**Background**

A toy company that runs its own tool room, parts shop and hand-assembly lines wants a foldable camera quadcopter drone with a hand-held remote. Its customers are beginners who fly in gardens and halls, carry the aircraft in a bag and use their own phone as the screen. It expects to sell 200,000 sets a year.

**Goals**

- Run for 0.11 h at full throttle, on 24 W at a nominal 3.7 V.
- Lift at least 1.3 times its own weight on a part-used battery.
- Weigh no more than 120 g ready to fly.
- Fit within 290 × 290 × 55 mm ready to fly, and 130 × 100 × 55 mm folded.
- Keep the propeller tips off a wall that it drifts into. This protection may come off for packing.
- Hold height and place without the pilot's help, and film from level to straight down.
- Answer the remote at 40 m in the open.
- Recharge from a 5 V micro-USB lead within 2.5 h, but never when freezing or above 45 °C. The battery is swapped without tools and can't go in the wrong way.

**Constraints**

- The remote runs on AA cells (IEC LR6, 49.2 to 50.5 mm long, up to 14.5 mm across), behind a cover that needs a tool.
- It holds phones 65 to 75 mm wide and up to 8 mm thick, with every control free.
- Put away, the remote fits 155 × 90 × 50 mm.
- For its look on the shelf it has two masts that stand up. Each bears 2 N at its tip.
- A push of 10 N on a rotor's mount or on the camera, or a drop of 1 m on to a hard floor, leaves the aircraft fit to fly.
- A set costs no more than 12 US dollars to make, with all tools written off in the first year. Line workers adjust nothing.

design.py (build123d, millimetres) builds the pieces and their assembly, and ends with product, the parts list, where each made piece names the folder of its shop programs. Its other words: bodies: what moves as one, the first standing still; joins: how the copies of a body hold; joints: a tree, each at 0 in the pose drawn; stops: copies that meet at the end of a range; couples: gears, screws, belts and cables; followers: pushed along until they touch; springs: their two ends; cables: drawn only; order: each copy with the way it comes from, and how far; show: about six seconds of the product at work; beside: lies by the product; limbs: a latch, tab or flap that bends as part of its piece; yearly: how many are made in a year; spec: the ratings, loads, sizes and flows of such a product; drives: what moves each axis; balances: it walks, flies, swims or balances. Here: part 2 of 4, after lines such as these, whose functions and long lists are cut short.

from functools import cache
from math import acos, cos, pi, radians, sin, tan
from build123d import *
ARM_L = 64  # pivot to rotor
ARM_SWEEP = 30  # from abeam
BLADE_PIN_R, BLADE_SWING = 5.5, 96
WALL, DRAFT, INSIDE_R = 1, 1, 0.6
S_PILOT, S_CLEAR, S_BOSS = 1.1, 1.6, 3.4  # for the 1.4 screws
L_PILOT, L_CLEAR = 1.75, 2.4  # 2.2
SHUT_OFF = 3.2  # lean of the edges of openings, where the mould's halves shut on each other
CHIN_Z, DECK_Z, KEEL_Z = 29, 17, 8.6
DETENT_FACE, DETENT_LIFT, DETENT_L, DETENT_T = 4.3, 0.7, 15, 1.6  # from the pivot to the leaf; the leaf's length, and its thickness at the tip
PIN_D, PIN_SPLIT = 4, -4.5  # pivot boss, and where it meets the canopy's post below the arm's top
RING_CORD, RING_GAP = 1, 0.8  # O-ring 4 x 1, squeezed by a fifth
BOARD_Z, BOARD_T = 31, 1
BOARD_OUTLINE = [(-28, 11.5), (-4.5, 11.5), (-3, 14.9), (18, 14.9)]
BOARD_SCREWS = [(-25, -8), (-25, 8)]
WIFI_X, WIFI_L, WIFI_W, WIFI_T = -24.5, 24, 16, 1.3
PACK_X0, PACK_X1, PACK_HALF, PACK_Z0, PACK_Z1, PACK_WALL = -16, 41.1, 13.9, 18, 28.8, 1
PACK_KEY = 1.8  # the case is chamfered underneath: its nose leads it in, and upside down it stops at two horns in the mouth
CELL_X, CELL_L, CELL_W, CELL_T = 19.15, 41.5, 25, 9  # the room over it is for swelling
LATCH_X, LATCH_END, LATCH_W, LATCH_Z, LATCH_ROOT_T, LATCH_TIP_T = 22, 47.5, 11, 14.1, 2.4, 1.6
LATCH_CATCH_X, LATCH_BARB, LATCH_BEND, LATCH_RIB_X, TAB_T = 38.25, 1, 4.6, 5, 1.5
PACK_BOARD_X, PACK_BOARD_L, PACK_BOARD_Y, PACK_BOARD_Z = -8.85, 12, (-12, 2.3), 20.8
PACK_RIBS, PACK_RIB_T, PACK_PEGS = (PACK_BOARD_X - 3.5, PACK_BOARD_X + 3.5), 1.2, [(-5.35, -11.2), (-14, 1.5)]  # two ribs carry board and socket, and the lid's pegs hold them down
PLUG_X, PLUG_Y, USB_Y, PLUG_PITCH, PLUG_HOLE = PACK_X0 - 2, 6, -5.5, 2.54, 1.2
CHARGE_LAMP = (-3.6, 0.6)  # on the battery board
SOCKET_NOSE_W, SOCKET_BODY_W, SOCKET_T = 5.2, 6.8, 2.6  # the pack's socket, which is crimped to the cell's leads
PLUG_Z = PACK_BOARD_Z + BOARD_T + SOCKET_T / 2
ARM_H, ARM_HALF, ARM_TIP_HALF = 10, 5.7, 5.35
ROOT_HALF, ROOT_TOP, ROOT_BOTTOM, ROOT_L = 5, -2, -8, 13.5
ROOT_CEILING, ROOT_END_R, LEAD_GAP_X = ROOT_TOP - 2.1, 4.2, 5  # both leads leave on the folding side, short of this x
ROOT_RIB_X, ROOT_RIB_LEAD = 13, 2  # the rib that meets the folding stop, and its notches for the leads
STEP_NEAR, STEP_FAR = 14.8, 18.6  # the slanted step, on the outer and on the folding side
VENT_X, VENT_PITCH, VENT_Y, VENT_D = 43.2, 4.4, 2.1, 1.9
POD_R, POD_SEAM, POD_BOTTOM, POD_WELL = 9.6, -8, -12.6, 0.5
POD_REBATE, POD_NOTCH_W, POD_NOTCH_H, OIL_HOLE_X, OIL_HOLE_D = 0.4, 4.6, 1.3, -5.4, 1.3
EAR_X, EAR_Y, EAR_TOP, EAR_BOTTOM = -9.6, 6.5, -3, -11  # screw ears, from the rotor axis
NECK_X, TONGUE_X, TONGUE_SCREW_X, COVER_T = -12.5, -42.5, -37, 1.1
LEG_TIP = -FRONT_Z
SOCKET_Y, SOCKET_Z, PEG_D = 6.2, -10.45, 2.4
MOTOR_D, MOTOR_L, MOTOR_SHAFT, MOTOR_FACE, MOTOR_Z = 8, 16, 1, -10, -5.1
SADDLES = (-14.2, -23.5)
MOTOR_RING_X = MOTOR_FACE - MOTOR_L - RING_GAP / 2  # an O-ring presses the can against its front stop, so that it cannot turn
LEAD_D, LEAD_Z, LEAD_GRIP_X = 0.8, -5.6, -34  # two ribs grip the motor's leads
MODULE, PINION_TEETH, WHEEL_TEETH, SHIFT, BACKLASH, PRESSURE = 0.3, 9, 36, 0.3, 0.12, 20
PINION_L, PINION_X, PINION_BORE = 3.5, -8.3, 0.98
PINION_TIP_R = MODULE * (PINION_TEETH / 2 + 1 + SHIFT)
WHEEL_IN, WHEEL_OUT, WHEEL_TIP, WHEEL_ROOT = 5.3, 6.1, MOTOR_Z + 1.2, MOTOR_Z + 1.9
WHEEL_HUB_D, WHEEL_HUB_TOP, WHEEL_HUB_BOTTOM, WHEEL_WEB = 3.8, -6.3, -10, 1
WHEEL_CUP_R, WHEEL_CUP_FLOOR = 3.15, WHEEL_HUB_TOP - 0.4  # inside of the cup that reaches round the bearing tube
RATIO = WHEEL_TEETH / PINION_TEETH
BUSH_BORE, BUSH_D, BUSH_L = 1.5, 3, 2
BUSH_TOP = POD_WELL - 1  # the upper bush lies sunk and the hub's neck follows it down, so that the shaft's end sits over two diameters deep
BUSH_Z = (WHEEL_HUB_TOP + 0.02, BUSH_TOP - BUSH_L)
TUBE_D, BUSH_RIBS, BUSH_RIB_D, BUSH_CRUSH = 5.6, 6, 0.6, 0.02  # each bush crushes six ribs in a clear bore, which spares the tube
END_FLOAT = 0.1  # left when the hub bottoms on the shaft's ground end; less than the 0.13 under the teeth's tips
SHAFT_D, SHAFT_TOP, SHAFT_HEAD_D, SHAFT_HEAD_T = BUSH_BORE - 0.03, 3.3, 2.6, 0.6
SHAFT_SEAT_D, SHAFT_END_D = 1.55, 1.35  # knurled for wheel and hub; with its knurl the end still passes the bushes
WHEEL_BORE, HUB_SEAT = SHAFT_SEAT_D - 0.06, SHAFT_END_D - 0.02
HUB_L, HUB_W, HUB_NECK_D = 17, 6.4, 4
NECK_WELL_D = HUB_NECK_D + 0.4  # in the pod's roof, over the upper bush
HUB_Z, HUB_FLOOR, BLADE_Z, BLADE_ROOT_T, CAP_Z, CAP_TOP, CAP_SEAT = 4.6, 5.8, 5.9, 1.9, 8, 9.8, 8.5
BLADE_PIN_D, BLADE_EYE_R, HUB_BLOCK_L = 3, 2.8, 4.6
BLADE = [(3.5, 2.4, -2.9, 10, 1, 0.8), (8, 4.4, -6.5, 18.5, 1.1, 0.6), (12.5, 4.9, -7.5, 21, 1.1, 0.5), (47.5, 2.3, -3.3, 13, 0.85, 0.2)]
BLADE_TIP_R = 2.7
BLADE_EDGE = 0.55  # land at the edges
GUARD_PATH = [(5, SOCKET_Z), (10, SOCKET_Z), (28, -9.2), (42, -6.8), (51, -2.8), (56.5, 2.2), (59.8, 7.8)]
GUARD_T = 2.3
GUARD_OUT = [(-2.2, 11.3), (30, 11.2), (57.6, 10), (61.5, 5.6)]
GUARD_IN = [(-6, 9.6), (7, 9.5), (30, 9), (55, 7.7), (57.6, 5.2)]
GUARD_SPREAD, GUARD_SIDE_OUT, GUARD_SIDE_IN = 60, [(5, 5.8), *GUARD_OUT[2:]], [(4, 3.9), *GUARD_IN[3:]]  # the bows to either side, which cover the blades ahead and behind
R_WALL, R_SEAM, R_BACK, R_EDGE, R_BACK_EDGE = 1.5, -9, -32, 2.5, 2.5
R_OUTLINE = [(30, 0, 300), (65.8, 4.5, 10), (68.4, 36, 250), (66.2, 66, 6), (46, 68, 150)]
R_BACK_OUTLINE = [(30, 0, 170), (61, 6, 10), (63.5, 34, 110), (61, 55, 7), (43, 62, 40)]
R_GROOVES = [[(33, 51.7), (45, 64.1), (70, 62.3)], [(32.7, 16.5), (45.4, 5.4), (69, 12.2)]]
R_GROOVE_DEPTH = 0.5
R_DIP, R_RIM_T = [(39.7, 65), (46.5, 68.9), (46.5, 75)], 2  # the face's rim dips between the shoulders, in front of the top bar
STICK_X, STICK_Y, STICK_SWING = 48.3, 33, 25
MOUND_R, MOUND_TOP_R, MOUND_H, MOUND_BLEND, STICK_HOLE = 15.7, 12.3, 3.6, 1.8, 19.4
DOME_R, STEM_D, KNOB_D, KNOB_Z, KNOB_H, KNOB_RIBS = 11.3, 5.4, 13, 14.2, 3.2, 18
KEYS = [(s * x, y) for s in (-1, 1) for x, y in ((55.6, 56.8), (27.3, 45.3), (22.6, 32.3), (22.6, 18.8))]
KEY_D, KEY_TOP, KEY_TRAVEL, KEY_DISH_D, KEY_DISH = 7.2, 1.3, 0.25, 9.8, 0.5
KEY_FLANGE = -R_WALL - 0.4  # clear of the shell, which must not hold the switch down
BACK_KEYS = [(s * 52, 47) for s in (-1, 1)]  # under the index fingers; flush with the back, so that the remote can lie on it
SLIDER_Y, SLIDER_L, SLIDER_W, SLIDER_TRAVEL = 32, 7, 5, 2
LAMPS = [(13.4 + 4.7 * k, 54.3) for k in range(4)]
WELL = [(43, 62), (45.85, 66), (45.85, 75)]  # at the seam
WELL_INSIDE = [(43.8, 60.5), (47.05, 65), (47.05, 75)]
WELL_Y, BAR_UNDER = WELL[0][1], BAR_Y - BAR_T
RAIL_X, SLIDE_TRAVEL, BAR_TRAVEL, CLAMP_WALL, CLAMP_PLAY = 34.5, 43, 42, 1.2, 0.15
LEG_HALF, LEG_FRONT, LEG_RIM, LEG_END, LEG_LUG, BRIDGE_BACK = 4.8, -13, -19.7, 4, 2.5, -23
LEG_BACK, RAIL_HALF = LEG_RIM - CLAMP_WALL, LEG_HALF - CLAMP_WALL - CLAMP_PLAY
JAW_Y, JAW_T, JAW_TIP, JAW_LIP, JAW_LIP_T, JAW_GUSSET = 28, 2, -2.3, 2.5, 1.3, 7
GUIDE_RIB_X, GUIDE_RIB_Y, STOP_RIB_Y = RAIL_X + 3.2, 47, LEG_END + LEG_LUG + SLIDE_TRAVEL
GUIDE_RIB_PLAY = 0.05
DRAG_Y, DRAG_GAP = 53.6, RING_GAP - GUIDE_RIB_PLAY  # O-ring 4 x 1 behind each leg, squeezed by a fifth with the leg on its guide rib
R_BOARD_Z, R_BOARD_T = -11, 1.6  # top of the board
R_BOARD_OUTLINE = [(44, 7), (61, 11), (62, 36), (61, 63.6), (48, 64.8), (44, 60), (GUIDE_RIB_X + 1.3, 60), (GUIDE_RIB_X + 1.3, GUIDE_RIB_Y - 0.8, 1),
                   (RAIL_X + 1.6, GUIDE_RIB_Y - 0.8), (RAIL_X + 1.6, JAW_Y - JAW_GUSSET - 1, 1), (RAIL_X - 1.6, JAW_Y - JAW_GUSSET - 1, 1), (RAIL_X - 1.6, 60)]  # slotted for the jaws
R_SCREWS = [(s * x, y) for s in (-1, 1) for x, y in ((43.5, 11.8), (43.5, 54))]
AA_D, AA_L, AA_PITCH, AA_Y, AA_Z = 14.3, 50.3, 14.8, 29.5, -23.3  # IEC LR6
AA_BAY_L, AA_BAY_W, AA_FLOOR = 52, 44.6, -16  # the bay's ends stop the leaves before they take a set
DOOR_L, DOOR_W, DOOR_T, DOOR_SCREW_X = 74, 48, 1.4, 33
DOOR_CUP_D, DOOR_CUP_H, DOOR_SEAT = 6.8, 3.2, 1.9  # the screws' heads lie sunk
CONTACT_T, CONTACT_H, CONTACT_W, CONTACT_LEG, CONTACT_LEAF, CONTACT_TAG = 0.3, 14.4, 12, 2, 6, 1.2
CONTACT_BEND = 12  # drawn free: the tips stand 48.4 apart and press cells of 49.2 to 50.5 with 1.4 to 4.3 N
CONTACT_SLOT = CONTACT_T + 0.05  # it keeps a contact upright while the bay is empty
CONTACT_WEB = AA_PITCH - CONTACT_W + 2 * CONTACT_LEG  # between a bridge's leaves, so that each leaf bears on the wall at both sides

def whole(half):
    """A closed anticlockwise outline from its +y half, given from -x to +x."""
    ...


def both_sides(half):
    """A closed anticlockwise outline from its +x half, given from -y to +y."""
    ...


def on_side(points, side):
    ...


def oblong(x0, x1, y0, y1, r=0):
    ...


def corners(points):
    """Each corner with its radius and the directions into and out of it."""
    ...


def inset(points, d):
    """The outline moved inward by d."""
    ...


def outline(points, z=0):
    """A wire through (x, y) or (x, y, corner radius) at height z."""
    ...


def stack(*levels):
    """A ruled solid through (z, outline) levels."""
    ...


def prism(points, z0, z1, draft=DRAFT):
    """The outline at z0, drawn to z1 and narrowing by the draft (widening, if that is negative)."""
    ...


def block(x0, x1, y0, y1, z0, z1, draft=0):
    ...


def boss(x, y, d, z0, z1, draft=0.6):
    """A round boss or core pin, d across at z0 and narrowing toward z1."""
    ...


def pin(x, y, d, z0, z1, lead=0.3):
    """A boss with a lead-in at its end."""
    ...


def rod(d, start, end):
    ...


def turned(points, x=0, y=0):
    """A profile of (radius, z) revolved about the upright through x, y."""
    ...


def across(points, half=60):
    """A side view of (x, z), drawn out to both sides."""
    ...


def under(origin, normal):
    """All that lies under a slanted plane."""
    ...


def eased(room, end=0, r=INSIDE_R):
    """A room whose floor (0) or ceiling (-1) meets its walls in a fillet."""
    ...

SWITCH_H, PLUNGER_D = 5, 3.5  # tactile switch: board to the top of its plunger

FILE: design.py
WIFI_SOCKET = Pos(-6.5, 0, WIFI_T) * Rot(0, 0, 90)


def make_wifi_board():
    with BuildPart() as board:
        Box(WIFI_L, WIFI_W, WIFI_T, align=(Align.CENTER, Align.CENTER, Align.MIN))  # on its foam tape
        add([block(0, 7, -5, 2, WIFI_T, 2.3), block(1, 6, 3, 7, WIFI_T, 2.1)])  # processor, radio
        add([block(x, x + 3, -4.5, 4.5, WIFI_T, 2.5) for x in (-WIFI_L / 2, WIFI_L / 2 - 3)])  # ribbon sockets
        add(WIFI_SOCKET * socket_body(4))
    return board.part


def make_flight_board():
    with BuildPart() as board:
        add(prism(whole(BOARD_OUTLINE), 0, BOARD_T, 0))
        add([boss(x, y, S_CLEAR, 0, BOARD_T, 0) for x, y in BOARD_SCREWS], mode=Mode.SUBTRACT)
        add([boss(PLUG_X, PLUG_Y + s * PLUG_PITCH / 2, PLUG_HOLE, 0, BOARD_T, 0) for s in (-1, 1)], mode=Mode.SUBTRACT)
    return board.part


# ================================================================ battery
PACK = oblong(PACK_X0, PACK_X1, -PACK_HALF, PACK_HALF, 2)


def pack_room(depth):
    """The case's skin, or what lies that deep inside it."""
    knee, key = inset(PACK, depth + 0.1), PACK_KEY - 0.5 * depth
    (x0, _, r), (x1, _, _), (_, half, _), _ = knee
    return stack((PACK_Z0 + depth, oblong(x0 + key, x1 - 0.02, key - half, half - key, r)), (PACK_Z0 + depth + key, knee), (PACK_Z1, inset(PACK, depth)))


PACK_PORTS = [(PLUG_Y, SOCKET_NOSE_W / 2 + 0.05, PLUG_Z + SOCKET_T / 2 + 0.05), (USB_Y, 4.2, PLUG_Z + 2)]  # y, half width and top of the two sockets' openings


def pack_notches(play=0):
    return [block(PACK_X0 - 9, PACK_X0 + 2, y - w + play, y + w - play, PACK_BOARD_Z + BOARD_T - 0.3, 35, -SHUT_OFF) for y, w, _ in PACK_PORTS]


def latch_width():
    plan, tab, top = oblong(0, 80, -LATCH_W / 2, LATCH_W / 2), PACK_Z0 + TAB_T + 1, PACK_Z1 + 1
    return stack((LATCH_Z - 2, plan), (tab, inset(plan, -0.09)), (top, inset(plan, -0.09 - (top - tab) * tan(radians(SHUT_OFF)))))


def latch_slot():
    """Between the tongue and the case with its pull tab. It widens toward the tail."""
    reach = 2 * LATCH_END - LATCH_X
    return across([(LATCH_X, LATCH_Z + LATCH_ROOT_T, 0.5), (reach, LATCH_Z + 2 * LATCH_TIP_T - LATCH_ROOT_T), (reach, PACK_Z0 + 0.25), (LATCH_X, PACK_Z0 - 0.25, 0.5)]) & latch_width()


def make_battery_case():
    root, top, barb, wall = LATCH_X - LATCH_ROOT_T, PACK_Z0 + TAB_T, LATCH_Z - LATCH_BARB, PACK_BOARD_X + PACK_BOARD_L / 2 + 0.05
    ridges = lambda z, h: [(LATCH_END - u - v, z + w * h) for u in (4.2, 2.6) for v, w in ((0.9, 0), (0.7, 1), (0.2, 1), (0, 0))] + [
        (LATCH_END - 1.4, z), (LATCH_END - 1.1, z + 2.5 * h), (LATCH_END, z + 2.5 * h)]
    side = [(root - 0.1, PACK_Z0 + 0.4), (root, LATCH_Z, 1), (LATCH_CATCH_X - 3, LATCH_Z), (LATCH_CATCH_X - 0.7, barb), (LATCH_CATCH_X, barb), (LATCH_CATCH_X, LATCH_Z),
            *ridges(LATCH_Z, -0.4), *ridges(top, 0.4)[::-1], (PACK_X1 + 0.3, top, 0.5), (PACK_X1 + 0.05, PACK_Z1), (PACK_X1 - 0.5, PACK_Z1), (PACK_X1 - 0.5, PACK_Z0 + 0.4)]
    with BuildPart() as case:
        add(pack_room(0))
        add(eased(pack_room(PACK_WALL)), mode=Mode.SUBTRACT)
        add(pack_notches(), mode=Mode.SUBTRACT)
        add((across(side) & latch_width()) - latch_slot())  # latch and pull tab, each ribbed, with a hook for the finger
        for y in (-4.7, 0, 4.7):  # ribs that spread the latch's moment over the floor
            add(block(LATCH_RIB_X, root + 1, y - 0.55, y + 0.55, PACK_Z0 + 0.4, LATCH_Z + 0.6, 0.6) - under((LATCH_RIB_X, 0, PACK_Z0 - 0.4), (0.2, 0, 1)))
        # The charger's board lies between stepped ledges, and a wall takes the push of its plug. The socket's shoulders lie between the same two ribs.
        inside, (low, high), seat = pack_room(PACK_WALL / 2), PACK_BOARD_Y, PLUG_Z - SOCKET_T / 2
        add(block(wall - 0.03, wall + 1.15, -15, high, PACK_Z0, seat + SOCKET_T, 0.6) & inside)
        for x, half, floor in zip(PACK_RIBS, (SOCKET_NOSE_W / 2 + 0.05, SOCKET_NOSE_W / 2 - 0.4), (seat, seat + 0.3)):
            rib = block(x - PACK_RIB_T / 2, x + PACK_RIB_T / 2, -15, 15, PACK_Z0, seat + SOCKET_T, 0.6)
            add((rib & inside) - [block(x - 2, x + 2, low + 2, high - 0.7, PACK_Z0, 30, -0.6), block(x - 2, x + 2, low - 0.05, high + 0.05, PACK_BOARD_Z, 30, -0.6),
                                  block(x - 2, x + 2, PLUG_Y - half, PLUG_Y + half, floor, 30, -0.6)])
        add(block(*PACK_RIBS, PLUG_Y - 0.55, PLUG_Y + 0.55, PACK_Z0 + 0.5, seat, 0.6))
    return case.part


def make_battery_lid():
    with BuildPart() as lid:
        add(prism(PACK, PACK_Z1, PACK_Z1 + WALL))
        add(under((PACK_X0, 0, PACK_Z1 + WALL / 2), (-1, 0, 1)), mode=Mode.INTERSECT)  # lead-in
        add([block(PACK_X0 + 1.9, PACK_X0 + 7, y - 0.5, y + 0.5, PACK_Z1, PACK_Z1 - 1) for y in (-12.35, 12.35)])  # they locate it in the case
        add([block(PACK_X1 - 7, PACK_X1 - 1.9, y - 0.5, y + 0.5, PACK_Z1, PACK_Z1 - 0.6) for y in (-12.35, 12.35)])
        # two tabs close the notches over the sockets; two pegs hold the board on its ledges, and one the socket
        add([block(PACK_X0 + 0.05, PACK_X0 + 1.3, -20, 20, PACK_Z1, z, 0.6) & notch for notch, (_, _, z) in zip(pack_notches(0.05), PACK_PORTS)])
        add([pin(x, y, 1.5, PACK_Z1, PACK_BOARD_Z + BOARD_T, 0.2) for x, y in PACK_PEGS])
        add(pin(PACK_BOARD_X, PLUG_Y, 1.5, PACK_Z1, PLUG_Z + SOCKET_T / 2, 0.2))
        add(boss(PACK_BOARD_X + CHARGE_LAMP[0], CHARGE_LAMP[1], 1.6, PACK_Z1, 31, 0), mode=Mode.SUBTRACT)  # the charging lamp shows through it
    return lid.part


def make_battery_board():
    with BuildPart() as board:
        add(block(-PACK_BOARD_L / 2, PACK_BOARD_L / 2, *PACK_BOARD_Y, 0, BOARD_T))
    return board.part


def make_cell():
    with BuildPart() as cell:
        Box(CELL_L, CELL_W, CELL_T, align=(Align.CENTER, Align.CENTER, Align.MIN))
        fillet(cell.edges().filter_by(Axis.X) + cell.edges().group_by(Axis.X)[-1], 2)
    return cell.part


def make_battery_socket():
    """The mouth is at x = 0 and faces -x."""
    shoulder, back = PACK_RIBS[0] + PACK_RIB_T / 2 - PACK_X0, PACK_RIBS[1] - PACK_RIB_T / 2 - PACK_X0
    with BuildPart() as socket:
        add([block(x, back, -w / 2, w / 2, -SOCKET_T / 2, SOCKET_T / 2) for x, w in ((0, SOCKET_NOSE_W), (shoulder, SOCKET_BODY_W))])
        way_in = Rot(0, 90, 0) * turned([(0, 0), (1.15, 0), (0.525, 0.8), (0.525, 6), (0, 6)])
        add([Pos(0, s * PLUG_PITCH / 2, 0) * way_in for s in (-1, 1)], mode=Mode.SUBTRACT)
    return socket.part


def make_battery_plug():
    """It hangs under the flight board, and its pointed pins face +x."""
    top, prong = BOARD_Z - PLUG_Z, Rot(0, 90, 0) * turned([(0, 0), (0.5, 0), (0.5, 6.3), (0.15, 7), (0, 7)])
    with BuildPart() as plug:
        add(block(-0.9, 0.9, -3, 3, DECK_Z + WALL + 1 - PLUG_Z, top))
        for y in (-PLUG_PITCH / 2, PLUG_PITCH / 2):
            add([Pos(0, y, 0) * prong, boss(0, y, 1, top, top + BOARD_T + 0.5, 0)])
    return plug.part


# ================================================================ arms and rotor drives
def arm_form(depth, hand):
    """Root, shank and pod, or what lies that deep inside them. hand: the side toward which it folds."""
    half, tip = ARM_HALF - depth / 10, ARM_TIP_HALF - depth / 10  # the shank's sides are a tenth thicker
    end = [(2, ROOT_HALF), (0.5, ROOT_END_R), (-ROOT_END_R, ROOT_END_R, ROOT_END_R - 0.05)]  # it clears the detent's leaf
    plan = [*on_side(end, -1)[::-1], (ROOT_L, -ROOT_HALF), (ROOT_L + 3, -half), (ARM_L - 6, -tip), (ARM_L - 6, tip), (ROOT_L + 6, half), (ROOT_L + 1, ROOT_HALF), *end]
    shank = prism(inset(on_side(plan, hand), depth - 2 * tan(radians(DRAFT))), -ARM_H, -depth) if not depth else prism(
        inset(on_side(plan, hand), depth - 3 * tan(radians(DRAFT))), -ARM_H - 1, -depth)
    if depth == WALL:
        shank = shank.fillet(INSIDE_R, [edge for edge in shank.faces().sort_by(Axis.Z)[-1].edges() if edge.length > ARM_L / 2])
    slant = (STEP_FAR - STEP_NEAR) / (2 * ARM_HALF) * hand
    step = [[(-9, -9), (x - 9 * slant, -9), (x + 9 * slant, 9), (-9, 9)] for x in ((STEP_NEAR + STEP_FAR) / 2 + 1.3 * depth + k for k in (-1.2, 0.6))]
    shank -= stack((ROOT_TOP - depth, step[0]), (1 - depth, step[1]))
    pod = [(0, POD_WELL), (3.1, POD_WELL), (3.3, 1.6), (6.8, 1.3), (7, 0.7), (8.4, 0.5, 1), (9.3, -4, 20), (POD_R, POD_SEAM), (0, POD_SEAM)]
    if depth:
        pod = [(0, POD_WELL - depth), (8.4 - depth, POD_WELL - depth, 0.5), (9.3 - depth, -4, 20), (POD_R - depth, POD_SEAM), (POD_R - depth, -11), (0, -11)]
    return shank + turned(pod, ARM_L)


def under_arm():
    return across([(-30, -30), (100, -30), (100, POD_SEAM), (ARM_L + NECK_X, POD_SEAM), (ARM_L + NECK_X - 0.2, -ARM_H),
                   (21, -ARM_H), (17.5, ROOT_BOTTOM), (-30, ROOT_BOTTOM)])


def lead_gap(hand):
    return prism(on_side([(-30, -20), (-0.3, -20), (-0.3, 0), (LEAD_GAP_X, 0), (LEAD_GAP_X, 20), (-30, 20)], hand), ROOT_CEILING, -12, -SHUT_OFF)


def detent_tooth(hand):
    """Its 45 degree flank lies on the leaf's edge while the arm is open."""
    flank, tip = DETENT_FACE + 0.13, DETENT_FACE + DETENT_LIFT - 0.04
    tooth = [(3, 0.6), (flank - 0.6, 0.6), (tip, flank - tip, 0.3), (tip - 0.15, -1.3, 0.3), (3, -2.2)]
    return Rot(0, 0, hand * (180 + ARM_SWEEP)) * prism(on_side(tooth, hand), ROOT_CEILING, ROOT_TOP, 0.6)


def pod_rebate():
    """The shadow line at the pod's seam, and the notch at its tip."""
    ring = turned(oblong(POD_R - POD_REBATE, POD_R + 2, POD_SEAM - 1, POD_SEAM + POD_REBATE), ARM_L) & block(ARM_L - 5, ARM_L + 20, -20, 20, -20, 0)
    return ring + block(ARM_L + POD_R - 2, ARM_L + POD_R + 1, -POD_NOTCH_W / 2, POD_NOTCH_W / 2, POD_SEAM + POD_NOTCH_H, POD_SEAM - 1, -3)


def motor_seat():
    return rod(MOTOR_D, (MOTOR_FACE - MOTOR_L - 0.1, 0, MOTOR_Z), (MOTOR_FACE, 0, MOTOR_Z))


def ring_seat():
    return rod(PIN_D + 2 * RING_CORD + 0.2, (MOTOR_RING_X - RING_GAP / 2, 0, MOTOR_Z), (MOTOR_RING_X + 1, 0, MOTOR_Z))


def bush_seat():
    rib = boss((BUSH_D + BUSH_RIB_D) / 2 - BUSH_CRUSH, 0, BUSH_RIB_D, 0, BUSH_L, 0)
    return boss(0, 0, BUSH_D + 0.15, 0, BUSH_L, 0) - [Rot(0, 0, 360 * k / BUSH_RIBS) * rib for k in range(BUSH_RIBS)]


def make_arm(hand=1):
    front, rear, ring_top = ARM_L + MOTOR_FACE, ARM_L + MOTOR_RING_X - RING_GAP / 2, ROOT_BOTTOM - 0.3 + RING_GAP
    with BuildPart() as arm:
        add(arm_form(0, hand))
        for side in (-1, 1):  # screw ears, and the ribs on the pod
            add(boss(ARM_L + EAR_X, side * EAR_Y, S_BOSS + 0.2, POD_SEAM, EAR_TOP, 1.5))
            add(prism(on_side([(ARM_L - 9.8, 4.6), (ARM_L - 6.5, 4.6), (ARM_L - 6, 7.2), (ARM_L - 8.6, 7.2)], side), POD_SEAM, -1, 2))
            add(boss(ARM_L + 8.2, side * 3.6, 1.7, POD_SEAM, -2, 1))
        add([arm_form(WALL, hand), under_arm(), pod_rebate()], mode=Mode.SUBTRACT)
        # inside: bearing tube with its collar, screw boss, the motor's end stops and saddles
        add([boss(ARM_L, 0, TUBE_D, 0, BUSH_Z[0]), boss(ARM_L, 0, NECK_WELL_D + 2 * WALL, 0, BUSH_TOP - WALL)])
        add(boss(ARM_L + TONGUE_SCREW_X, 0, S_BOSS, -0.5, MOTOR_Z - MOTOR_D / 2))
        add([block(front - 0.04, front + 1.3, -4.6, 4.6, -0.5, -7, 0.6), block(rear - 1.3, rear + 0.04, -4.6, 4.6, -0.5, -8.4, 0.6)])
        add(block(rear - 0.5, rear + 0.65, -4.6, 4.6, -0.5, MOTOR_Z + 0.6, 0.6) - Pos(ARM_L, 0, 0) * ring_seat())
        add(block(rear - 2, rear + 0.3, -1.6, 1.6, MOTOR_Z + 0.5, -9, -1), mode=Mode.SUBTRACT)  # for the leads
        inside = arm_form(WALL / 2, hand)
        for side, start in ((hand, [(3, 6), (3, 4.4), (9, 2.6)]), (-hand, [(-2, 6), (-2, 2.6)])):  # the root's sides are thicker; the outer one joins the pivot ring
            add(prism(on_side([*start, (17, 2.6), (21.3, 4.9), (21.3, 6)], side), 0, ROOT_BOTTOM, 0.6) & inside)
        add(across([(-9, 0), (-9, ROOT_CEILING), (17, ROOT_CEILING), (21, -WALL), (21, 0)]) & inside)  # and so is its top
        add([lead_gap(hand), boss(0, 0, PIN_D + 2.5, ring_top, -9, 0)], mode=Mode.SUBTRACT)
        add([boss(0, 0, PIN_D + 2.3, ROOT_TOP - 0.5, ring_top), detent_tooth(hand)])
        add(block(ROOT_RIB_X - 0.7, ROOT_RIB_X + 0.7, -4, 4, ROOT_TOP - 0.5, ROOT_BOTTOM, 0.6))
        add([block(ROOT_RIB_X - 1, ROOT_RIB_X + 1, s * ROOT_RIB_LEAD - 0.42, s * ROOT_RIB_LEAD + 0.42, ROOT_BOTTOM + 1.1, -9) for s in (-1, 1)], mode=Mode.SUBTRACT)
        add(rod(3, (front - 1, 0, MOTOR_Z), (front + 2, 0, MOTOR_Z)) + block(front - 1, front + 2, -1.5, 1.5, MOTOR_Z, -9, -1), mode=Mode.SUBTRACT)
        add([block(ARM_L + x - 0.5, ARM_L + x + 0.5, -4.6, 4.6, -0.5, MOTOR_Z + 1.5) for x in SADDLES])
        add(block(ARM_L + LEAD_GRIP_X - 0.55, ARM_L + LEAD_GRIP_X + 0.55, -4.8, 4.8, -0.5, LEAD_Z + LEAD_D / 2, 0.6))
        add(Pos(ARM_L, 0, 0) * motor_seat(), mode=Mode.SUBTRACT)
        add(turned([(0, 0), (PIN_D / 2 + 0.1, 0), (PIN_D / 2 + 0.1, -7.2), (PIN_D / 2 + 0.3, -7.6), (0, -7.6)]), mode=Mode.SUBTRACT)
        add(boss(ARM_L, 0, BUSH_BORE + 0.5, 2, -9, 0), mode=Mode.SUBTRACT)
        add(boss(ARM_L, 0, NECK_WELL_D, BUSH_TOP, 2, -DRAFT), mode=Mode.SUBTRACT)
        add([Pos(ARM_L, 0, z) * bush_seat() for z in BUSH_Z], mode=Mode.SUBTRACT)
        add([boss(ARM_L + EAR_X, s * EAR_Y, S_PILOT + 0.04, POD_SEAM, EAR_TOP - 1, 0.5) for s in (-1, 1)], mode=Mode.SUBTRACT)
        add(boss(ARM_L + TONGUE_SCREW_X, 0, S_PILOT + 0.05, -9.2, -3.5, 0.5), mode=Mode.SUBTRACT)
        add([boss(VENT_X + k * VENT_PITCH, s * VENT_Y, VENT_D, 1, -2, 0) for k in range(3) for s in (-1, 1)], mode=Mode.SUBTRACT)
        add(boss(ARM_L + OIL_HOLE_X, 0, OIL_HOLE_D, 2, -1, 0), mode=Mode.SUBTRACT)
    return arm.part


def make_arm_a():
    return make_arm(1)


def make_arm_b():
    return make_arm(-1)


def cover_form(depth, leg):
    """The cup under the pod with its neck and leg, or the room in them. The rotor's axis is the origin."""
    top = POD_SEAM + depth
    cup = turned([(0, top), (POD_R - depth, top), (POD_R - depth - 0.6, POD_BOTTOM + depth, 1.6 - depth), (0, POD_BOTTOM + depth)])
    cup += prism(oblong(NECK_X + 0.1 + depth, -5, depth - ARM_TIP_HALF, ARM_TIP_HALF - depth), top, EAR_BOTTOM + depth)
    if leg:
        root, tip = oblong(-3.2, 4.6, -4.9, 4.9, 2), oblong(0.4, 3.9, -3.1, 3.1, 1.5)
        shin = stack((POD_BOTTOM + 1.5, inset(root, depth)), (LEG_TIP, inset(tip, depth)))
        cup += shin - block(-9, 9, -9, 9, -50, LEG_TIP + 7) if depth else shin
    return cup


def guard_sockets():
    return [rod(PEG_D, (1, s * SOCKET_Y, SOCKET_Z), (30, s * SOCKET_Y, SOCKET_Z)) for s in (-1, 1)]

def make_pod_cover(leg):
    tongue_top = MOTOR_Z - MOTOR_D / 2
    with BuildPart() as cover:
        add(cover_form(0, leg))
        add(prism([(8, -3), (10.9, -2.6), (10.9, 2.6), (8, 3)], POD_SEAM, POD_BOTTOM + 0.6, 5))  # lug at the tip
        add([boss(EAR_X, s * EAR_Y, S_BOSS + 0.2, POD_SEAM, EAR_BOTTOM, 1) for s in (-1, 1)])
        add(prism(whole([(TONGUE_X, 4.45), (NECK_X + 0.6, 4.2)]), tongue_top, tongue_top - COVER_T))  # closes the arm
        add(cover_form(COVER_T, leg), mode=Mode.SUBTRACT)
        # inside: motor saddles, the guard's sockets
        add([block(x - 0.6, x + 0.6, -4, 4, tongue_top - 0.2, tongue_top + 1.2) for x in SADDLES])
        add(block(LEAD_GRIP_X - 0.6, LEAD_GRIP_X + 0.6, -4, 4, tongue_top - 0.2, LEAD_Z - LEAD_D / 2, 0.6))
        add(block(MOTOR_RING_X - 0.3, MOTOR_RING_X + 0.9, -2.5, 2.5, tongue_top - 0.2, tongue_top + 1.4))
        add([motor_seat(), ring_seat()], mode=Mode.SUBTRACT)
        for side in (-1, 1):
            add(prism(on_side(oblong(-0.1, 9, SOCKET_Y - PEG_D / 2 - 1.1, 10), side), POD_BOTTOM + 0.5, POD_SEAM - 0.3) & cover_form(WALL / 2, False))
        add(guard_sockets(), mode=Mode.SUBTRACT)
        add([boss(x, y, S_CLEAR, -7, -13, 0) for x, y in ((EAR_X, -EAR_Y), (EAR_X, EAR_Y), (TONGUE_SCREW_X, 0))], mode=Mode.SUBTRACT)
    return cover.part


def make_front_pod_cover():
    return make_pod_cover(True)


def make_rear_pod_cover():
    return make_pod_cover(False)


PITCH_R = MODULE * PINION_TEETH / 2
BASE_R = PITCH_R * cos(radians(PRESSURE))


def half_tooth(r):
    """Half the angle that a pinion tooth takes at radius r."""
    a, a0 = acos(min(BASE_R / r, 1)), radians(PRESSURE)
    return (pi / 2 + 2 * SHIFT * tan(a0)) / PINION_TEETH + (tan(a0) - a0) - (tan(a) - a)


def make_pinion():
    root = MODULE * (PINION_TEETH / 2 - 1.25 + SHIFT)
    radii = [BASE_R + (PINION_TIP_R - BASE_R) * k / 4 for k in range(5)]
    at = lambda r, a: (r * cos(a), r * sin(a))
    with BuildPart() as pinion:
        with BuildSketch():
            with BuildLine():
                for k in range(PINION_TEETH):
                    mid, step = 2 * pi * k / PINION_TEETH, 2 * pi / PINION_TEETH
                    rise, fall = ([at(r, mid + s * half_tooth(r)) for r in radii] for s in (-1, 1))
                    foot = half_tooth(BASE_R)
                    Spline(*rise)
                    Line(rise[-1], fall[-1])
                    Spline(*fall[::-1])
                    Polyline(fall[0], at(root, mid + foot), at(root, mid + step - foot), at(BASE_R, mid + step - foot))
            make_face()
            Circle(PINION_BORE / 2, mode=Mode.SUBTRACT)
        extrude(amount=PINION_L)
    return pinion.part


def crown_tooth_section(r):
    """At radius r the crown wheel is a rack to the pinion, with the pressure angle of the circle that rolls there."""
    rolling = r / RATIO
    flank, half = tan(acos(BASE_R / rolling)), rolling * (pi / PINION_TEETH - half_tooth(rolling)) - BACKLASH / 2
    points = [(s * (half + (z - MOTOR_Z - rolling) * flank), z) for s, z in ((-1, WHEEL_ROOT), (1, WHEEL_ROOT), (1, WHEEL_TIP), (-1, WHEEL_TIP))]
    return Plane.YZ.offset(r) * outline(points)


def make_crown_wheel():
    rim, top, cup, bottom = WHEEL_OUT + 0.05, WHEEL_ROOT + WHEEL_WEB, WHEEL_CUP_R + WHEEL_WEB, WHEEL_CUP_FLOOR - WHEEL_WEB
    with BuildPart() as wheel:
        add(turned([(WHEEL_BORE / 2, WHEEL_HUB_TOP), (WHEEL_HUB_D / 2 - 0.5, WHEEL_HUB_TOP), (WHEEL_HUB_D / 2, WHEEL_CUP_FLOOR),
                    (WHEEL_CUP_R, WHEEL_CUP_FLOOR, 0.3), (WHEEL_CUP_R + 0.1, top, 0.5), (rim, top), (rim, WHEEL_ROOT), (cup + 0.1, WHEEL_ROOT, 0.3), (cup, bottom, 1),
                    (WHEEL_HUB_D / 2, bottom), (WHEEL_HUB_D / 2 - 0.05, WHEEL_HUB_BOTTOM), (WHEEL_BORE / 2, WHEEL_HUB_BOTTOM)]))
        tooth = Solid.make_loft([crown_tooth_section(r) for r in (WHEEL_IN, (WHEEL_IN + WHEEL_OUT) / 2, WHEEL_OUT)])
        with PolarLocations(0, WHEEL_TEETH):
            add(tooth)
    return wheel.part


SHAFT_PROFILE = [(0, WHEEL_HUB_BOTTOM - SHAFT_HEAD_T), (SHAFT_HEAD_D / 2 - 0.2, WHEEL_HUB_BOTTOM - SHAFT_HEAD_T), (SHAFT_HEAD_D / 2, WHEEL_HUB_BOTTOM - SHAFT_HEAD_T + 0.2),
                 (SHAFT_HEAD_D / 2, WHEEL_HUB_BOTTOM), (SHAFT_SEAT_D / 2, WHEEL_HUB_BOTTOM), (SHAFT_SEAT_D / 2, WHEEL_HUB_TOP - 0.4),
                 (SHAFT_D / 2, WHEEL_HUB_TOP - 0.2), (SHAFT_D / 2, BUSH_TOP), (SHAFT_END_D / 2, BUSH_TOP + 0.4),
                 (SHAFT_END_D / 2, SHAFT_TOP - 0.3), (SHAFT_END_D / 2 - 0.15, SHAFT_TOP), (0, SHAFT_TOP)]


def make_rotor_shaft():
    with BuildPart() as shaft:
        add(turned(SHAFT_PROFILE))
    return shaft.part


def make_bush():
    with BuildPart() as bush:
        Cylinder(BUSH_D / 2, BUSH_L, align=(Align.CENTER, Align.CENTER, Align.MIN))
        Hole(BUSH_BORE / 2)
        chamfer(bush.edges().filter_by(GeomType.CIRCLE).group_by(SortBy.RADIUS)[-1], 0.15)
    return bush.part


def make_motor_can():
    with BuildPart() as can:
        Cylinder(MOTOR_D / 2, MOTOR_L, align=(Align.CENTER, Align.CENTER, Align.MAX))
        fillet(can.edges().group_by(Axis.Z)[-1], 0.4)
        add(boss(0, 0, 2.5, 0, 0.5, 0))  # front bearing
        add(boss(0, 0, MOTOR_SHAFT + 0.06, 1, 2 - MOTOR_L, 0), mode=Mode.SUBTRACT)
    return can.part


def make_motor_shaft():
    with BuildPart() as shaft:
        add(boss(0, 0, MOTOR_SHAFT, 5, 2.1 - MOTOR_L, 0))
        chamfer(shaft.edges().group_by(Axis.Z)[-1], 0.1)
    return shaft.part


# ================================================================ propellers and guards
HUB = oblong(-HUB_L / 2, HUB_L / 2, -HUB_W / 2, HUB_W / 2, HUB_W / 2 - 0.2)
CAP_BOSS_D, CAP_BOSS_Z = 3.6, CAP_SEAT - 0.9


def hub_pilot():
    return boss(0, 0, S_PILOT + 0.04, CAP_Z, SHAFT_TOP + 0.7, 0.5)


def make_hub():
    with BuildPart() as hub:
        add(prism(HUB, HUB_FLOOR, HUB_Z, 4))
        add(boss(0, 0, HUB_NECK_D, HUB_Z, BUSH_TOP + END_FLOAT))
        add(block(-HUB_BLOCK_L / 2, HUB_BLOCK_L / 2, -2.95, 2.95, HUB_FLOOR, CAP_BOSS_Z, DRAFT))  # the blades stop against it
        for x in (-BLADE_PIN_R, BLADE_PIN_R):
            add(pin(x, 0, BLADE_PIN_D, HUB_FLOOR, CAP_Z, 0.2))
            add(boss(x, 0, 1.2, CAP_Z, HUB_FLOOR, 0), mode=Mode.SUBTRACT)
        add([boss(0, 0, HUB_SEAT, BUSH_TOP, SHAFT_TOP, 0), hub_pilot()], mode=Mode.SUBTRACT)
        add(boss(0, 0, HUB_SEAT + 0.9, BUSH_TOP, BUSH_TOP + 0.6, 45), mode=Mode.SUBTRACT)  # lead-in
    return hub.part


def make_hub_cap():
    plate = CAP_TOP - 0.6
    with BuildPart() as cap:
        add(prism(HUB, CAP_Z, CAP_TOP, 4))
        with BuildSketch(Plane.XY.offset(plate)):  # eight pockets between the ribs
            SlotOverall(HUB_L - 2, HUB_W - 2)
            Rectangle(HUB_L, 0.9, mode=Mode.SUBTRACT)
            Circle(2.3, mode=Mode.SUBTRACT)
            with GridLocations(2 * BLADE_PIN_R - 1, 0, 2, 1):
                Rectangle(0.9, HUB_W, mode=Mode.SUBTRACT)
        extrude(amount=1, mode=Mode.SUBTRACT)
        add(boss(0, 0, CAP_BOSS_D + 1, CAP_Z, CAP_BOSS_Z, 3))
        add([boss(x, 0, 1.1, CAP_Z, CAP_Z - 1.3, 1) for x in (-BLADE_PIN_R, BLADE_PIN_R)])  # pegs into the hub's pins
        add([boss(0, 0, 2.85, CAP_SEAT, 11, 0), boss(0, 0, S_CLEAR, 7, 11, 0)], mode=Mode.SUBTRACT)
    return cap.part


def blade_line(row, y):
    """Height of the blade's mean line at y."""
    _, lead, trail, pitch, _, z = row
    return z + y * tan(radians(pitch)) + 0.16 * (lead - y) * (y - trail) / (lead - trail)


def blade_loft(section):
    """A solid through section(row): the root flares in a curve, and from the widest chord on both edges run straight to the tip."""
    straight = [tuple(a + (b - a) * k / 3 for a, b in zip(*BLADE[-2:])) for k in range(4)]
    return Solid.make_loft([section(row) for row in BLADE[:-1]]) + Solid.make_loft([section(row) for row in straight])


def make_blade(hand):
    """hand: 1 turns anticlockwise from above. The pin is the origin."""
    def section(row):
        x, lead, trail, _, t, _ = row
        upper, lower = ([(x, hand * y, blade_line(row, y) + s * h / 2) for y, h in ((trail, BLADE_EDGE), ((lead + trail) / 2, t), (lead, BLADE_EDGE))] for s in (1, -1))
        return Wire([Edge.make_three_point_arc(*upper), Edge.make_line(upper[2], lower[2]), Edge.make_three_point_arc(*lower[::-1]), Edge.make_line(lower[0], upper[0])])

    tip, lead, trail = BLADE[-1][:3]
    with BuildPart() as blade:
        add(blade_loft(section))
        add(prism(on_side([(0, trail - 9), (tip - 0.1, trail + 0.1, BLADE_TIP_R), (tip - 0.1, lead - 0.1, BLADE_TIP_R), (0, lead + 7)], hand), -5, 5, 0), mode=Mode.INTERSECT)
        add(prism([(-BLADE_EYE_R, -BLADE_EYE_R, 2.7), (3.2, -BLADE_EYE_R), (7.8, -1.9, 1.6), (7.8, 1.9, 1.6), (3.2, BLADE_EYE_R), (-BLADE_EYE_R, BLADE_EYE_R, 2.7)], 0, BLADE_ROOT_T, 0))
        add(boss(0, 0, BLADE_PIN_D + 0.2, -1, 3, 0), mode=Mode.SUBTRACT)
    return blade.part


def make_blade_a():
    return make_blade(-1)


def make_blade_b():
    return make_blade(1)


def guard_line(offset):
    """The guard's side view, that far above its middle."""
    path = Edge.make_spline([Vector(x, 0, z) for x, z in GUARD_PATH[1:]], tangents=[(1, 0, 0), (0.42, 0, 0.91)])
    points = [path @ (k / 8) + Vector(-(path % (k / 8)).Z, 0, (path % (k / 8)).X) * offset for k in range(9)]
    return [Edge.make_line((GUARD_PATH[0][0], 0, points[0].Z), points[0]), Edge.make_spline(points, tangents=[path % 0, path % 1])]


def make_guard():
    upper, lower = guard_line(GUARD_T / 2), guard_line(-GUARD_T / 2)
    side = Face(Wire([*upper, Edge.make_line(upper[1] @ 1, lower[1] @ 1), *lower[::-1], Edge.make_line(lower[0] @ 0, upper[0] @ 0)]))
    low, high, r = SOCKET_Z - 2, 11, PEG_D / 2
    loop = prism(whole(GUARD_SIDE_OUT), low, high, 0.6) - prism(whole(GUARD_SIDE_IN), low - 1, high + 1, -0.6)
    barbs = [p for x in (1.4, 3, 4.6) for p in ((r - 0.1, x), (r + 0.045, x + 0.8), (r + 0.045, x + 1), (r - 0.1, x + 1.1))]  # three rings that grip the socket
    peg = turned([(0, 1.2), (r - 0.3, 1.2), *barbs, (r - 0.1, 9), (0, 9)])
    with BuildPart() as guard:
        # three bows, cut from one bowl about the rotor's axis
        add(Rot(0, 0, 180) * Solid.revolve(side, 360, Axis.Z))
        add(prism(whole(GUARD_OUT), low, high, 0.6) + [Rot(0, 0, s * GUARD_SPREAD) * loop for s in (-1, 1)], mode=Mode.INTERSECT)
        add(prism(whole(GUARD_IN), low, high, -0.6), mode=Mode.SUBTRACT)
        for s in (-1, 1):  # jaws that hug the pod, each with a peg
            add(prism(on_side([(1, 10), (1, 8), (7, 4.7), (9.4, 4.7), (9.4, 7.6), (7, 10)], s), SOCKET_Z - 1.3, SOCKET_Z + 1.3, 0) - boss(0, 0, 2 * POD_R, -20, 0, 0))
            add(Pos(0, s * SOCKET_Y, SOCKET_Z) * Rot(0, 90, 0) * peg)
    return guard.part


# ================================================================ remote
R_FRONT = both_sides(R_OUTLINE)
R_BOARD_BOTTOM = R_BOARD_Z - R_BOARD_T
R_SCREW_SEAT = R_BOARD_BOTTOM - R_WALL


def front_form(depth):
    """The front shell's skin with the mounds round the sticks, or what lies that deep inside it."""
    form = prism(inset(R_FRONT, depth), R_SEAM, -depth)
    form = form.fillet(R_EDGE - depth, form.faces().sort_by(Axis.Z)[-1].edges())
    mound = [(0, -2), (MOUND_R - 0.4 * depth + 1.5, -2), (MOUND_TOP_R - 0.4 * depth, MOUND_H - depth, 1.5), (0, MOUND_H - depth)]
    form += [turned(mound, s * STICK_X, STICK_Y) for s in (-1, 1)]
    if not depth:
        form = form.fillet(MOUND_BLEND, [e for e in form.edges().filter_by(GeomType.CIRCLE) if abs(e.radius - MOUND_R) < 1 and abs(e.center().Z) < 0.01])
    return form


def front_well():
    """The bar's well behind the face's rim, with the notches that the lower jaws pass."""
    lean = (-R_RIM_T - R_SEAM + 1) * tan(radians(SHUT_OFF))
    well = stack((R_SEAM - 1, both_sides([(x + lean / 8, y - 0.01) for x, y in WELL])), (-R_RIM_T, both_sides([(x - lean * 7 / 8, y + 0.07) for x, y in WELL])))
    return well + [block(s * RAIL_X - JAW_T / 2 - 0.2, s * RAIL_X + JAW_T / 2 + 0.2, WELL_Y - 3, WELL_Y + 1, -R_RIM_T, R_SEAM - 1, -SHUT_OFF) for s in (-1, 1)]


def front_room(depth):
    return front_form(depth) - prism(inset(both_sides(WELL_INSIDE), R_WALL - depth), R_SEAM, 1, -0.6)


def rear_well(points, grow=0):
    return prism(inset(both_sides(points), -grow), R_SEAM, R_BACK - 1, -0.6)


def leg_notch(side, y0, y1):
    """The way of a leg of the slide through a rib or wall of the rear shell."""
    half = LEG_HALF + CLAMP_PLAY
    return block(side * RAIL_X - half, side * RAIL_X + half, y0, y1, LEG_BACK - CLAMP_PLAY, R_SEAM + 1, -SHUT_OFF)


def leg_ways():
    return [leg_notch(s, WELL_Y - 3, WELL_Y + 1) for s in (-1, 1)]


def groove(points, width=0.5):
    """A narrow band along a line of (x, y)."""
    path = corners([(2 * points[0][0] - points[1][0], 2 * points[0][1] - points[1][1]), *points, (2 * points[-1][0] - points[-2][0], 2 * points[-1][1] - points[-2][1])])[1:-1]
    left, right = ([p + Vector(-a.Y - b.Y, a.X + b.X) * (s * width / 2 / (1 + a.dot(b))) for p, _, a, b in path] for s in (1, -1))
    return [(p.X, p.Y) for p in right + left[::-1]]


def make_remote_front():
    with BuildPart() as shell:
        add(front_form(0))
        for half in R_GROOVES:  # panel lines, which run on down the sides
            add(prism(groove([(-x, y) for x, y in half[::-1]] + half), R_SEAM, 1, -0.55) - front_form(R_GROOVE_DEPTH), mode=Mode.SUBTRACT)
        dish = [(0, -KEY_DISH), (KEY_D / 2 + 0.3, -KEY_DISH), (KEY_DISH_D / 2, 0), (0, 0)]
        add([turned(dish, x, y) for x, y in KEYS], mode=Mode.SUBTRACT)
        add([front_room(R_WALL), front_well()], mode=Mode.SUBTRACT)
        add(prism(both_sides(R_DIP), -R_RIM_T - 0.5, 1, -3), mode=Mode.SUBTRACT)
        # the slide's legs ride on these ribs, which pass the board's slots
        add([block(s * GUIDE_RIB_X - 0.65, s * GUIDE_RIB_X + 0.65, GUIDE_RIB_Y, WELL_INSIDE[0][1] + 0.5, -1, LEG_FRONT + GUIDE_RIB_PLAY, 0.55) for s in (-1, 1)])
        add([boss(x, y, 5, -1, R_BOARD_Z) for x, y in R_SCREWS])
        add([boss(x, y, L_PILOT + 0.07, R_BOARD_Z, -3, 0.5) for x, y in R_SCREWS], mode=Mode.SUBTRACT)
        with BuildSketch(Plane.XY.offset(-2)):
            with Locations(*((s * STICK_X, STICK_Y) for s in (-1, 1))):
                RectangleRounded(STICK_HOLE, STICK_HOLE, 7)
            with Locations(*KEYS):
                Circle(KEY_D / 2 + 0.3)
            with Locations(*LAMPS):
                Circle(0.9)
            with Locations((0, SLIDER_Y)):
                RectangleRounded(SLIDER_L + SLIDER_TRAVEL + 1, SLIDER_W + 0.6, 0.6)
        extrude(amount=8, mode=Mode.SUBTRACT)
    return shell.part


def rear_form(depth):
    """The rear shell's skin, which tapers to a rounded back, or what lies that deep inside it."""
    sections = []
    for k in range(9):
        f = sin(radians(9 * k)) / sin(radians(72))
        points = [tuple(a + (b - a) * f ** 1.7 for a, b in zip(p, q)) for p, q in zip(R_FRONT, both_sides(R_BACK_OUTLINE))]
        sections.append(outline(inset(points, depth * (1 + 0.1 * f) + 0.27 * f + (R_BACK_EDGE - depth / 2) * f ** 14), R_SEAM + (R_BACK + depth - R_SEAM) * f))
    return Solid.make_loft(sections)


def cell_bay(grow):
    """The cells' bay with the door's rebate, or the plastic round them."""
    bay = prism(inset(oblong(-AA_BAY_L / 2, AA_BAY_L / 2, AA_Y - AA_BAY_W / 2, AA_Y + AA_BAY_W / 2, 1), -grow), AA_FLOOR + grow, R_BACK + (0.5 if grow else -1), -0.6)
    door = inset(oblong(-DOOR_L / 2, DOOR_L / 2, AA_Y - DOOR_W / 2, AA_Y + DOOR_W / 2, 3), -0.15 - grow)
    cups = [boss(s * DOOR_SCREW_X, AA_Y, DOOR_CUP_D + 0.3 + 2 * grow, R_BACK + DOOR_CUP_H + grow, R_BACK + 1, -0.6) for s in (-1, 1)]
    nail = inset(oblong(-5, 5, AA_Y - DOOR_W / 2 - 1.3, AA_Y, 1), -grow)  # a notch for the fingernail, in which the door's gate lies free
    return bay + [prism(plan, R_BACK + DOOR_T + grow, R_BACK + (0.5 if grow else -1), -1) for plan in (door, nail)] + cups


def screw_wells():
    return [boss(x, y, 4.5, R_SCREW_SEAT, R_BACK - 1, -0.6) for x, y in R_SCREWS]


def contact_legs(cells):
    """Middles of a contact's legs, along its width."""
    reach = (CONTACT_W - CONTACT_LEG + (cells - 1) * AA_PITCH) / 2
    return [-reach, reach]


# each contact: cells that it touches, end of the bay, y of its middle
CONTACTS = [(2, -1, AA_Y - AA_PITCH / 2), (2, 1, AA_Y + AA_PITCH / 2), (1, -1, AA_Y + AA_PITCH), (1, 1, AA_Y - AA_PITCH)]


def make_remote_rear():
    with BuildPart() as shell:
        add(rear_form(0))
        add([rear_form(R_WALL) - rear_well(WELL_INSIDE), rear_well(WELL), *leg_ways()], mode=Mode.SUBTRACT)
        inside = rear_form(R_WALL / 2)
        add(cell_bay(1.2))
        add([boss(x, y, 7, R_BOARD_BOTTOM, R_BACK, -0.6) & inside for x, y in R_SCREWS])
        post = [(AA_BAY_L / 2, AA_Y - 2.4), (DOOR_SCREW_X + 2.4, AA_Y - 2.4, 2.3), (DOOR_SCREW_X + 2.4, AA_Y + 2.4, 2.3), (AA_BAY_L / 2, AA_Y + 2.4)]
        add([prism([(s * x, *rest) for x, *rest in post], R_BACK + 2, R_BACK + 10.8, 0.6) for s in (-1, 1)])
        add([block(x - 0.6, x + 0.6, 14, 46, AA_FLOOR + 1, R_BOARD_BOTTOM) for x in (-18, 18)])  # ribs behind the board
        for s in (-1, 1):  # a notched rib guides each leg of the slide and stops its lug; a post carries its friction ring
            rib = block(*sorted((s * (AA_BAY_L / 2 + 0.5), s * RAIL_X)), STOP_RIB_Y, STOP_RIB_Y + 1.1, LEG_FRONT - 1, R_BACK, -0.55)
            add((rib & inside) - leg_notch(s, STOP_RIB_Y - 2, STOP_RIB_Y + 3))
            add(boss(s * RAIL_X, DRAG_Y, PIN_D + 2.1, LEG_BACK - DRAG_GAP, R_BACK, -0.6) & inside)
            add(boss(s * RAIL_X, DRAG_Y, PIN_D, LEG_BACK - DRAG_GAP, LEG_BACK - 0.25))
            add(boss(s * RAIL_X, DRAG_Y, 2.6, LEG_BACK, R_BACK + 2.8, 0.6), mode=Mode.SUBTRACT)
        add([cell_bay(0), *screw_wells()], mode=Mode.SUBTRACT)
        add([block(-18, 18, y - 0.65, y + 0.65, AA_FLOOR, AA_FLOOR - 2.8) for y in (AA_Y - AA_PITCH / 2, AA_Y + AA_PITCH / 2)])  # between the cells
        add([boss(x, y, L_CLEAR, R_BOARD_Z, R_BACK, 0) for x, y in R_SCREWS], mode=Mode.SUBTRACT)
        dish = [(0, R_BACK + KEY_DISH), (KEY_D / 2 + 0.3, R_BACK + KEY_DISH), (KEY_DISH_D / 2, R_BACK), (0, R_BACK)]
        add([turned(dish, x, y) for x, y in BACK_KEYS], mode=Mode.SUBTRACT)
        add([boss(x, y, KEY_D + 0.6, R_BACK + 2, R_BACK - 1, 0) for x, y in BACK_KEYS], mode=Mode.SUBTRACT)
        add([boss(s * DOOR_SCREW_X, AA_Y, L_PILOT + 0.06, R_BACK + DOOR_CUP_H, R_BACK + 9.5, 0.5) for s in (-1, 1)], mode=Mode.SUBTRACT)
        for cells, end, y in CONTACTS:  # slots for the contacts' legs
            x, half = end * (AA_BAY_L - CONTACT_SLOT) / 2, (CONTACT_TAG + CONTACT_BARB) / 2 + 0.05
            slots = [y + v - s * CONTACT_BARB / 2 for s, v in zip((-1, 1), contact_legs(cells))]
            add([block(x - CONTACT_SLOT / 2, x + CONTACT_SLOT / 2, v - half, v + half, AA_FLOOR, AA_FLOOR + 2) for v in slots], mode=Mode.SUBTRACT)
    return shell.part


def door_wells():
    return [boss(s * DOOR_SCREW_X, 0, 4.5, DOOR_SEAT, -1, -1) for s in (-1, 1)]


def make_door():
    with BuildPart() as door:
        add(prism(oblong(-DOOR_L / 2, DOOR_L / 2, -DOOR_W / 2, DOOR_W / 2, 3), 0, DOOR_T))
        add([boss(s * DOOR_SCREW_X, 0, DOOR_CUP_D, DOOR_T, DOOR_CUP_H) for s in (-1, 1)])
        add(door_wells(), mode=Mode.SUBTRACT)
        with GridLocations(2 * DOOR_SCREW_X, 0, 2, 1):
            Hole(L_CLEAR / 2, 5)
    return door.part


CONTACT_BAR = 2  # from its upper edge to the leaves' bend
CONTACT_R, CONTACT_REACH = 1.2, 7.1  # radius of a leaf's bend, and its length past it
CONTACT_SPINE, CONTACT_TAG_L, CONTACT_BARB, CONTACT_CATCH = 1.6, 2.5, 0.4, 1.4  # each tag has a barb that snaps behind the floor


def make_contact(cells):
    """A comb: two legs, a leaf for each cell that leans out toward +z, and a web between two leaves. It hangs from y = 0."""
    half, a, t = (CONTACT_W + (cells - 1) * AA_PITCH) / 2, radians(CONTACT_BEND), CONTACT_T
    with BuildPart() as contact:
        add(block(-half, half, -CONTACT_SPINE, 0, 0, t))
        add([block(x - CONTACT_LEG / 2, x + CONTACT_LEG / 2, -CONTACT_H, -CONTACT_SPINE, 0, t) for x in contact_legs(cells)])
        if cells == 2:
            add(block(-CONTACT_WEB / 2, CONTACT_WEB / 2, -CONTACT_H, -CONTACT_SPINE, 0, t))
        tag = [(-CONTACT_TAG / 2, 0), (-CONTACT_TAG / 2, CONTACT_TAG_L), (CONTACT_TAG / 2 - 0.15, CONTACT_TAG_L),
               (CONTACT_TAG / 2 + CONTACT_BARB, CONTACT_CATCH), (CONTACT_TAG / 2, CONTACT_CATCH), (CONTACT_TAG / 2, 0)]
        add([prism([(x + s * u, -CONTACT_H - v) for u, v in tag], 0, t, 0) for s, x in zip((-1, 1), contact_legs(cells))])
        for k in range(cells):
            with BuildSketch(Plane.YZ.offset((k - (cells - 1) / 2) * AA_PITCH)):
                with BuildLine():
                    for r, z in ((CONTACT_R + t, 0), (CONTACT_R, t)):
                        knee = (-CONTACT_BAR - r * sin(a), CONTACT_R + t - r * cos(a))
                        Line((-CONTACT_SPINE, z), (-CONTACT_BAR, z))
                        TangentArc((-CONTACT_BAR, z), knee, tangent=(-1, 0))
                        tip = PolarLine(knee, CONTACT_REACH, 180 - CONTACT_BEND) @ 1
                    Line((-CONTACT_SPINE, 0), (-CONTACT_SPINE, t))
                    PolarLine(tip, t, 270 - CONTACT_BEND)
                make_face()
            extrude(amount=CONTACT_LEAF / 2, both=True)
    return contact.part


def make_end_contact():
    return make_contact(1)


def make_bridge_contact():
    return make_contact(2)


SLIDE_PINS, SLIDE_PIN_HOLE, SLIDE_BODY_H, SLIDE_LEVER = (-2.5, 0, 2.5), 0.9, 3.5, 1.5  # SS-12D00
STICK_POTS = [[(7.6, p) for p in (-2.5, 0, 2.5)], [(p, 7.6) for p in (-2.5, 0, 2.5)]]  # pins of a stick's two potentiometers
STICK_LEGS, STICK_PIN_HOLE = [(x, y) for x in (-5.3, 5.3) for y in (-5.3, 5.3)], 1.1
STICK_PINS = [*STICK_POTS[0], *STICK_POTS[1], *STICK_LEGS]


def make_remote_board():
    with BuildPart() as board:
        add(prism(both_sides(R_BOARD_OUTLINE), 0, R_BOARD_T, 0))
        add([boss(x, y, L_CLEAR, 0, R_BOARD_T, 0) for x, y in R_SCREWS], mode=Mode.SUBTRACT)
        add([boss(x, SLIDER_Y, SLIDE_PIN_HOLE, 0, R_BOARD_T, 0) for x in SLIDE_PINS], mode=Mode.SUBTRACT)
        add([boss(s * STICK_X + x, STICK_Y + y, STICK_PIN_HOLE, 0, R_BOARD_T, 0) for s in (-1, 1) for x, y in STICK_PINS], mode=Mode.SUBTRACT)
    return board.part


def make_key(top=KEY_TOP, board=R_BOARD_Z):
    """A cap that is pressed on its switch's plunger, and captive under its flange. The shell's face is z = 0."""
    r, seat, bore, core = KEY_D / 2, board + SWITCH_H, PLUNGER_D / 2 - 0.03, top - KEY_TOP
    with BuildPart() as key:
        add(turned([(0, top), (r - 0.05, top - 0.15, 0.6), (r, KEY_FLANGE), (r + 0.9, KEY_FLANGE), (r + 0.85, KEY_FLANGE - 1), (bore + 1.05 + (KEY_FLANGE - seat) / 82, KEY_FLANGE - 1),
                    (bore + 1.05, seat - 1.1), (bore + 0.15, seat - 1.1), (bore, seat - 0.95), (bore, seat), (bore - 0.3, seat), (bore - 0.3 - (core - seat) / 60, core), (0, core)]))
    return key.part


def make_back_key():
    """Its stem reaches from the rear shell's back to the switch behind the board."""
    return make_key(0, R_BACK - R_BOARD_BOTTOM)


SLIDER_FLANGE = -R_WALL - 0.3


def make_slider():
    """Its stem is pressed on the switch's lever; it is captive between shell and switch."""
    foot, half = R_BOARD_Z + SLIDE_BODY_H + 0.3, SLIDE_LEVER / 2
    with BuildPart() as slider:
        add(prism(oblong(-SLIDER_L / 2, SLIDER_L / 2, -SLIDER_W / 2, SLIDER_W / 2, 0.6), SLIDER_FLANGE, 2))
        add(prism(oblong(-7, 7, -4, 4, 1), SLIDER_FLANGE, SLIDER_FLANGE - 1.1))  # closes the slot
        add(block(-2, 2, -2, 2, SLIDER_FLANGE, foot, DRAFT))
        add([block(x - 0.45, x + 0.45, -2, 2, 2, 2.3) for x in (-2, 0, 2)])
        add(block(-half, half, -half, half, foot, 0.8, 0.55), mode=Mode.SUBTRACT)
    return slider.part


LEVER_D, LEVER_TOP, KNOB_PEG_D = 3, 12.5, 3.4


def make_stick_dome():
    """The stick's pivot is the origin. It is wider than its hole in the shell, so it cannot leave the lever."""
    skirt = radians(74)
    with BuildPart() as dome:
        with BuildSketch(Plane.XZ):
            Circle(DOME_R)
            Circle(DOME_R - WALL, mode=Mode.SUBTRACT)
            with Locations((0, DOME_R * cos(skirt))):
                Rectangle(20, 20, align=Align.MIN, mode=Mode.INTERSECT)
        revolve(axis=Axis.Z)
        add(boss(0, 0, STEM_D, DOME_R - 1, KNOB_Z))
        add(boss(0, 0, STEM_D, DOME_R - 1, 7.5))
        add(pin(0, 0, KNOB_PEG_D, KNOB_Z, KNOB_Z + 1.9))
        add(boss(0, 0, LEVER_D - 0.04, 7, LEVER_TOP, 0), mode=Mode.SUBTRACT)
    return dome.part


def make_stick_knob():
    r = KNOB_D / 2
    with BuildPart() as knob:
        add(turned([(KNOB_PEG_D / 2 + 0.03, 0), (2.8, 0), (2.9, 1.4), (r - 1.2, 1.4), (r - 1.1, 0.3), (r, 0.3), (r - 0.1, KNOB_H - 0.4, 0.6), (3, KNOB_H - 0.6),
                    (2.4, KNOB_H - 0.1), (0, KNOB_H), (0, 2), (KNOB_PEG_D / 2 + 0.03, 2)]))
        with PolarLocations(0, KNOB_RIBS):
            add(prism([(3.4, -0.25), (r - 0.3, -0.5), (r - 0.3, 0.5), (3.4, 0.25)], KNOB_H - 1, KNOB_H, 0))
    return knob.part


def both_ways(points, half, draft=DRAFT):
    """A prism that narrows to both sides of z = 0."""
    narrow = inset(points, half * tan(radians(draft)))
    return stack((-half, narrow), (0, points), (half, narrow))
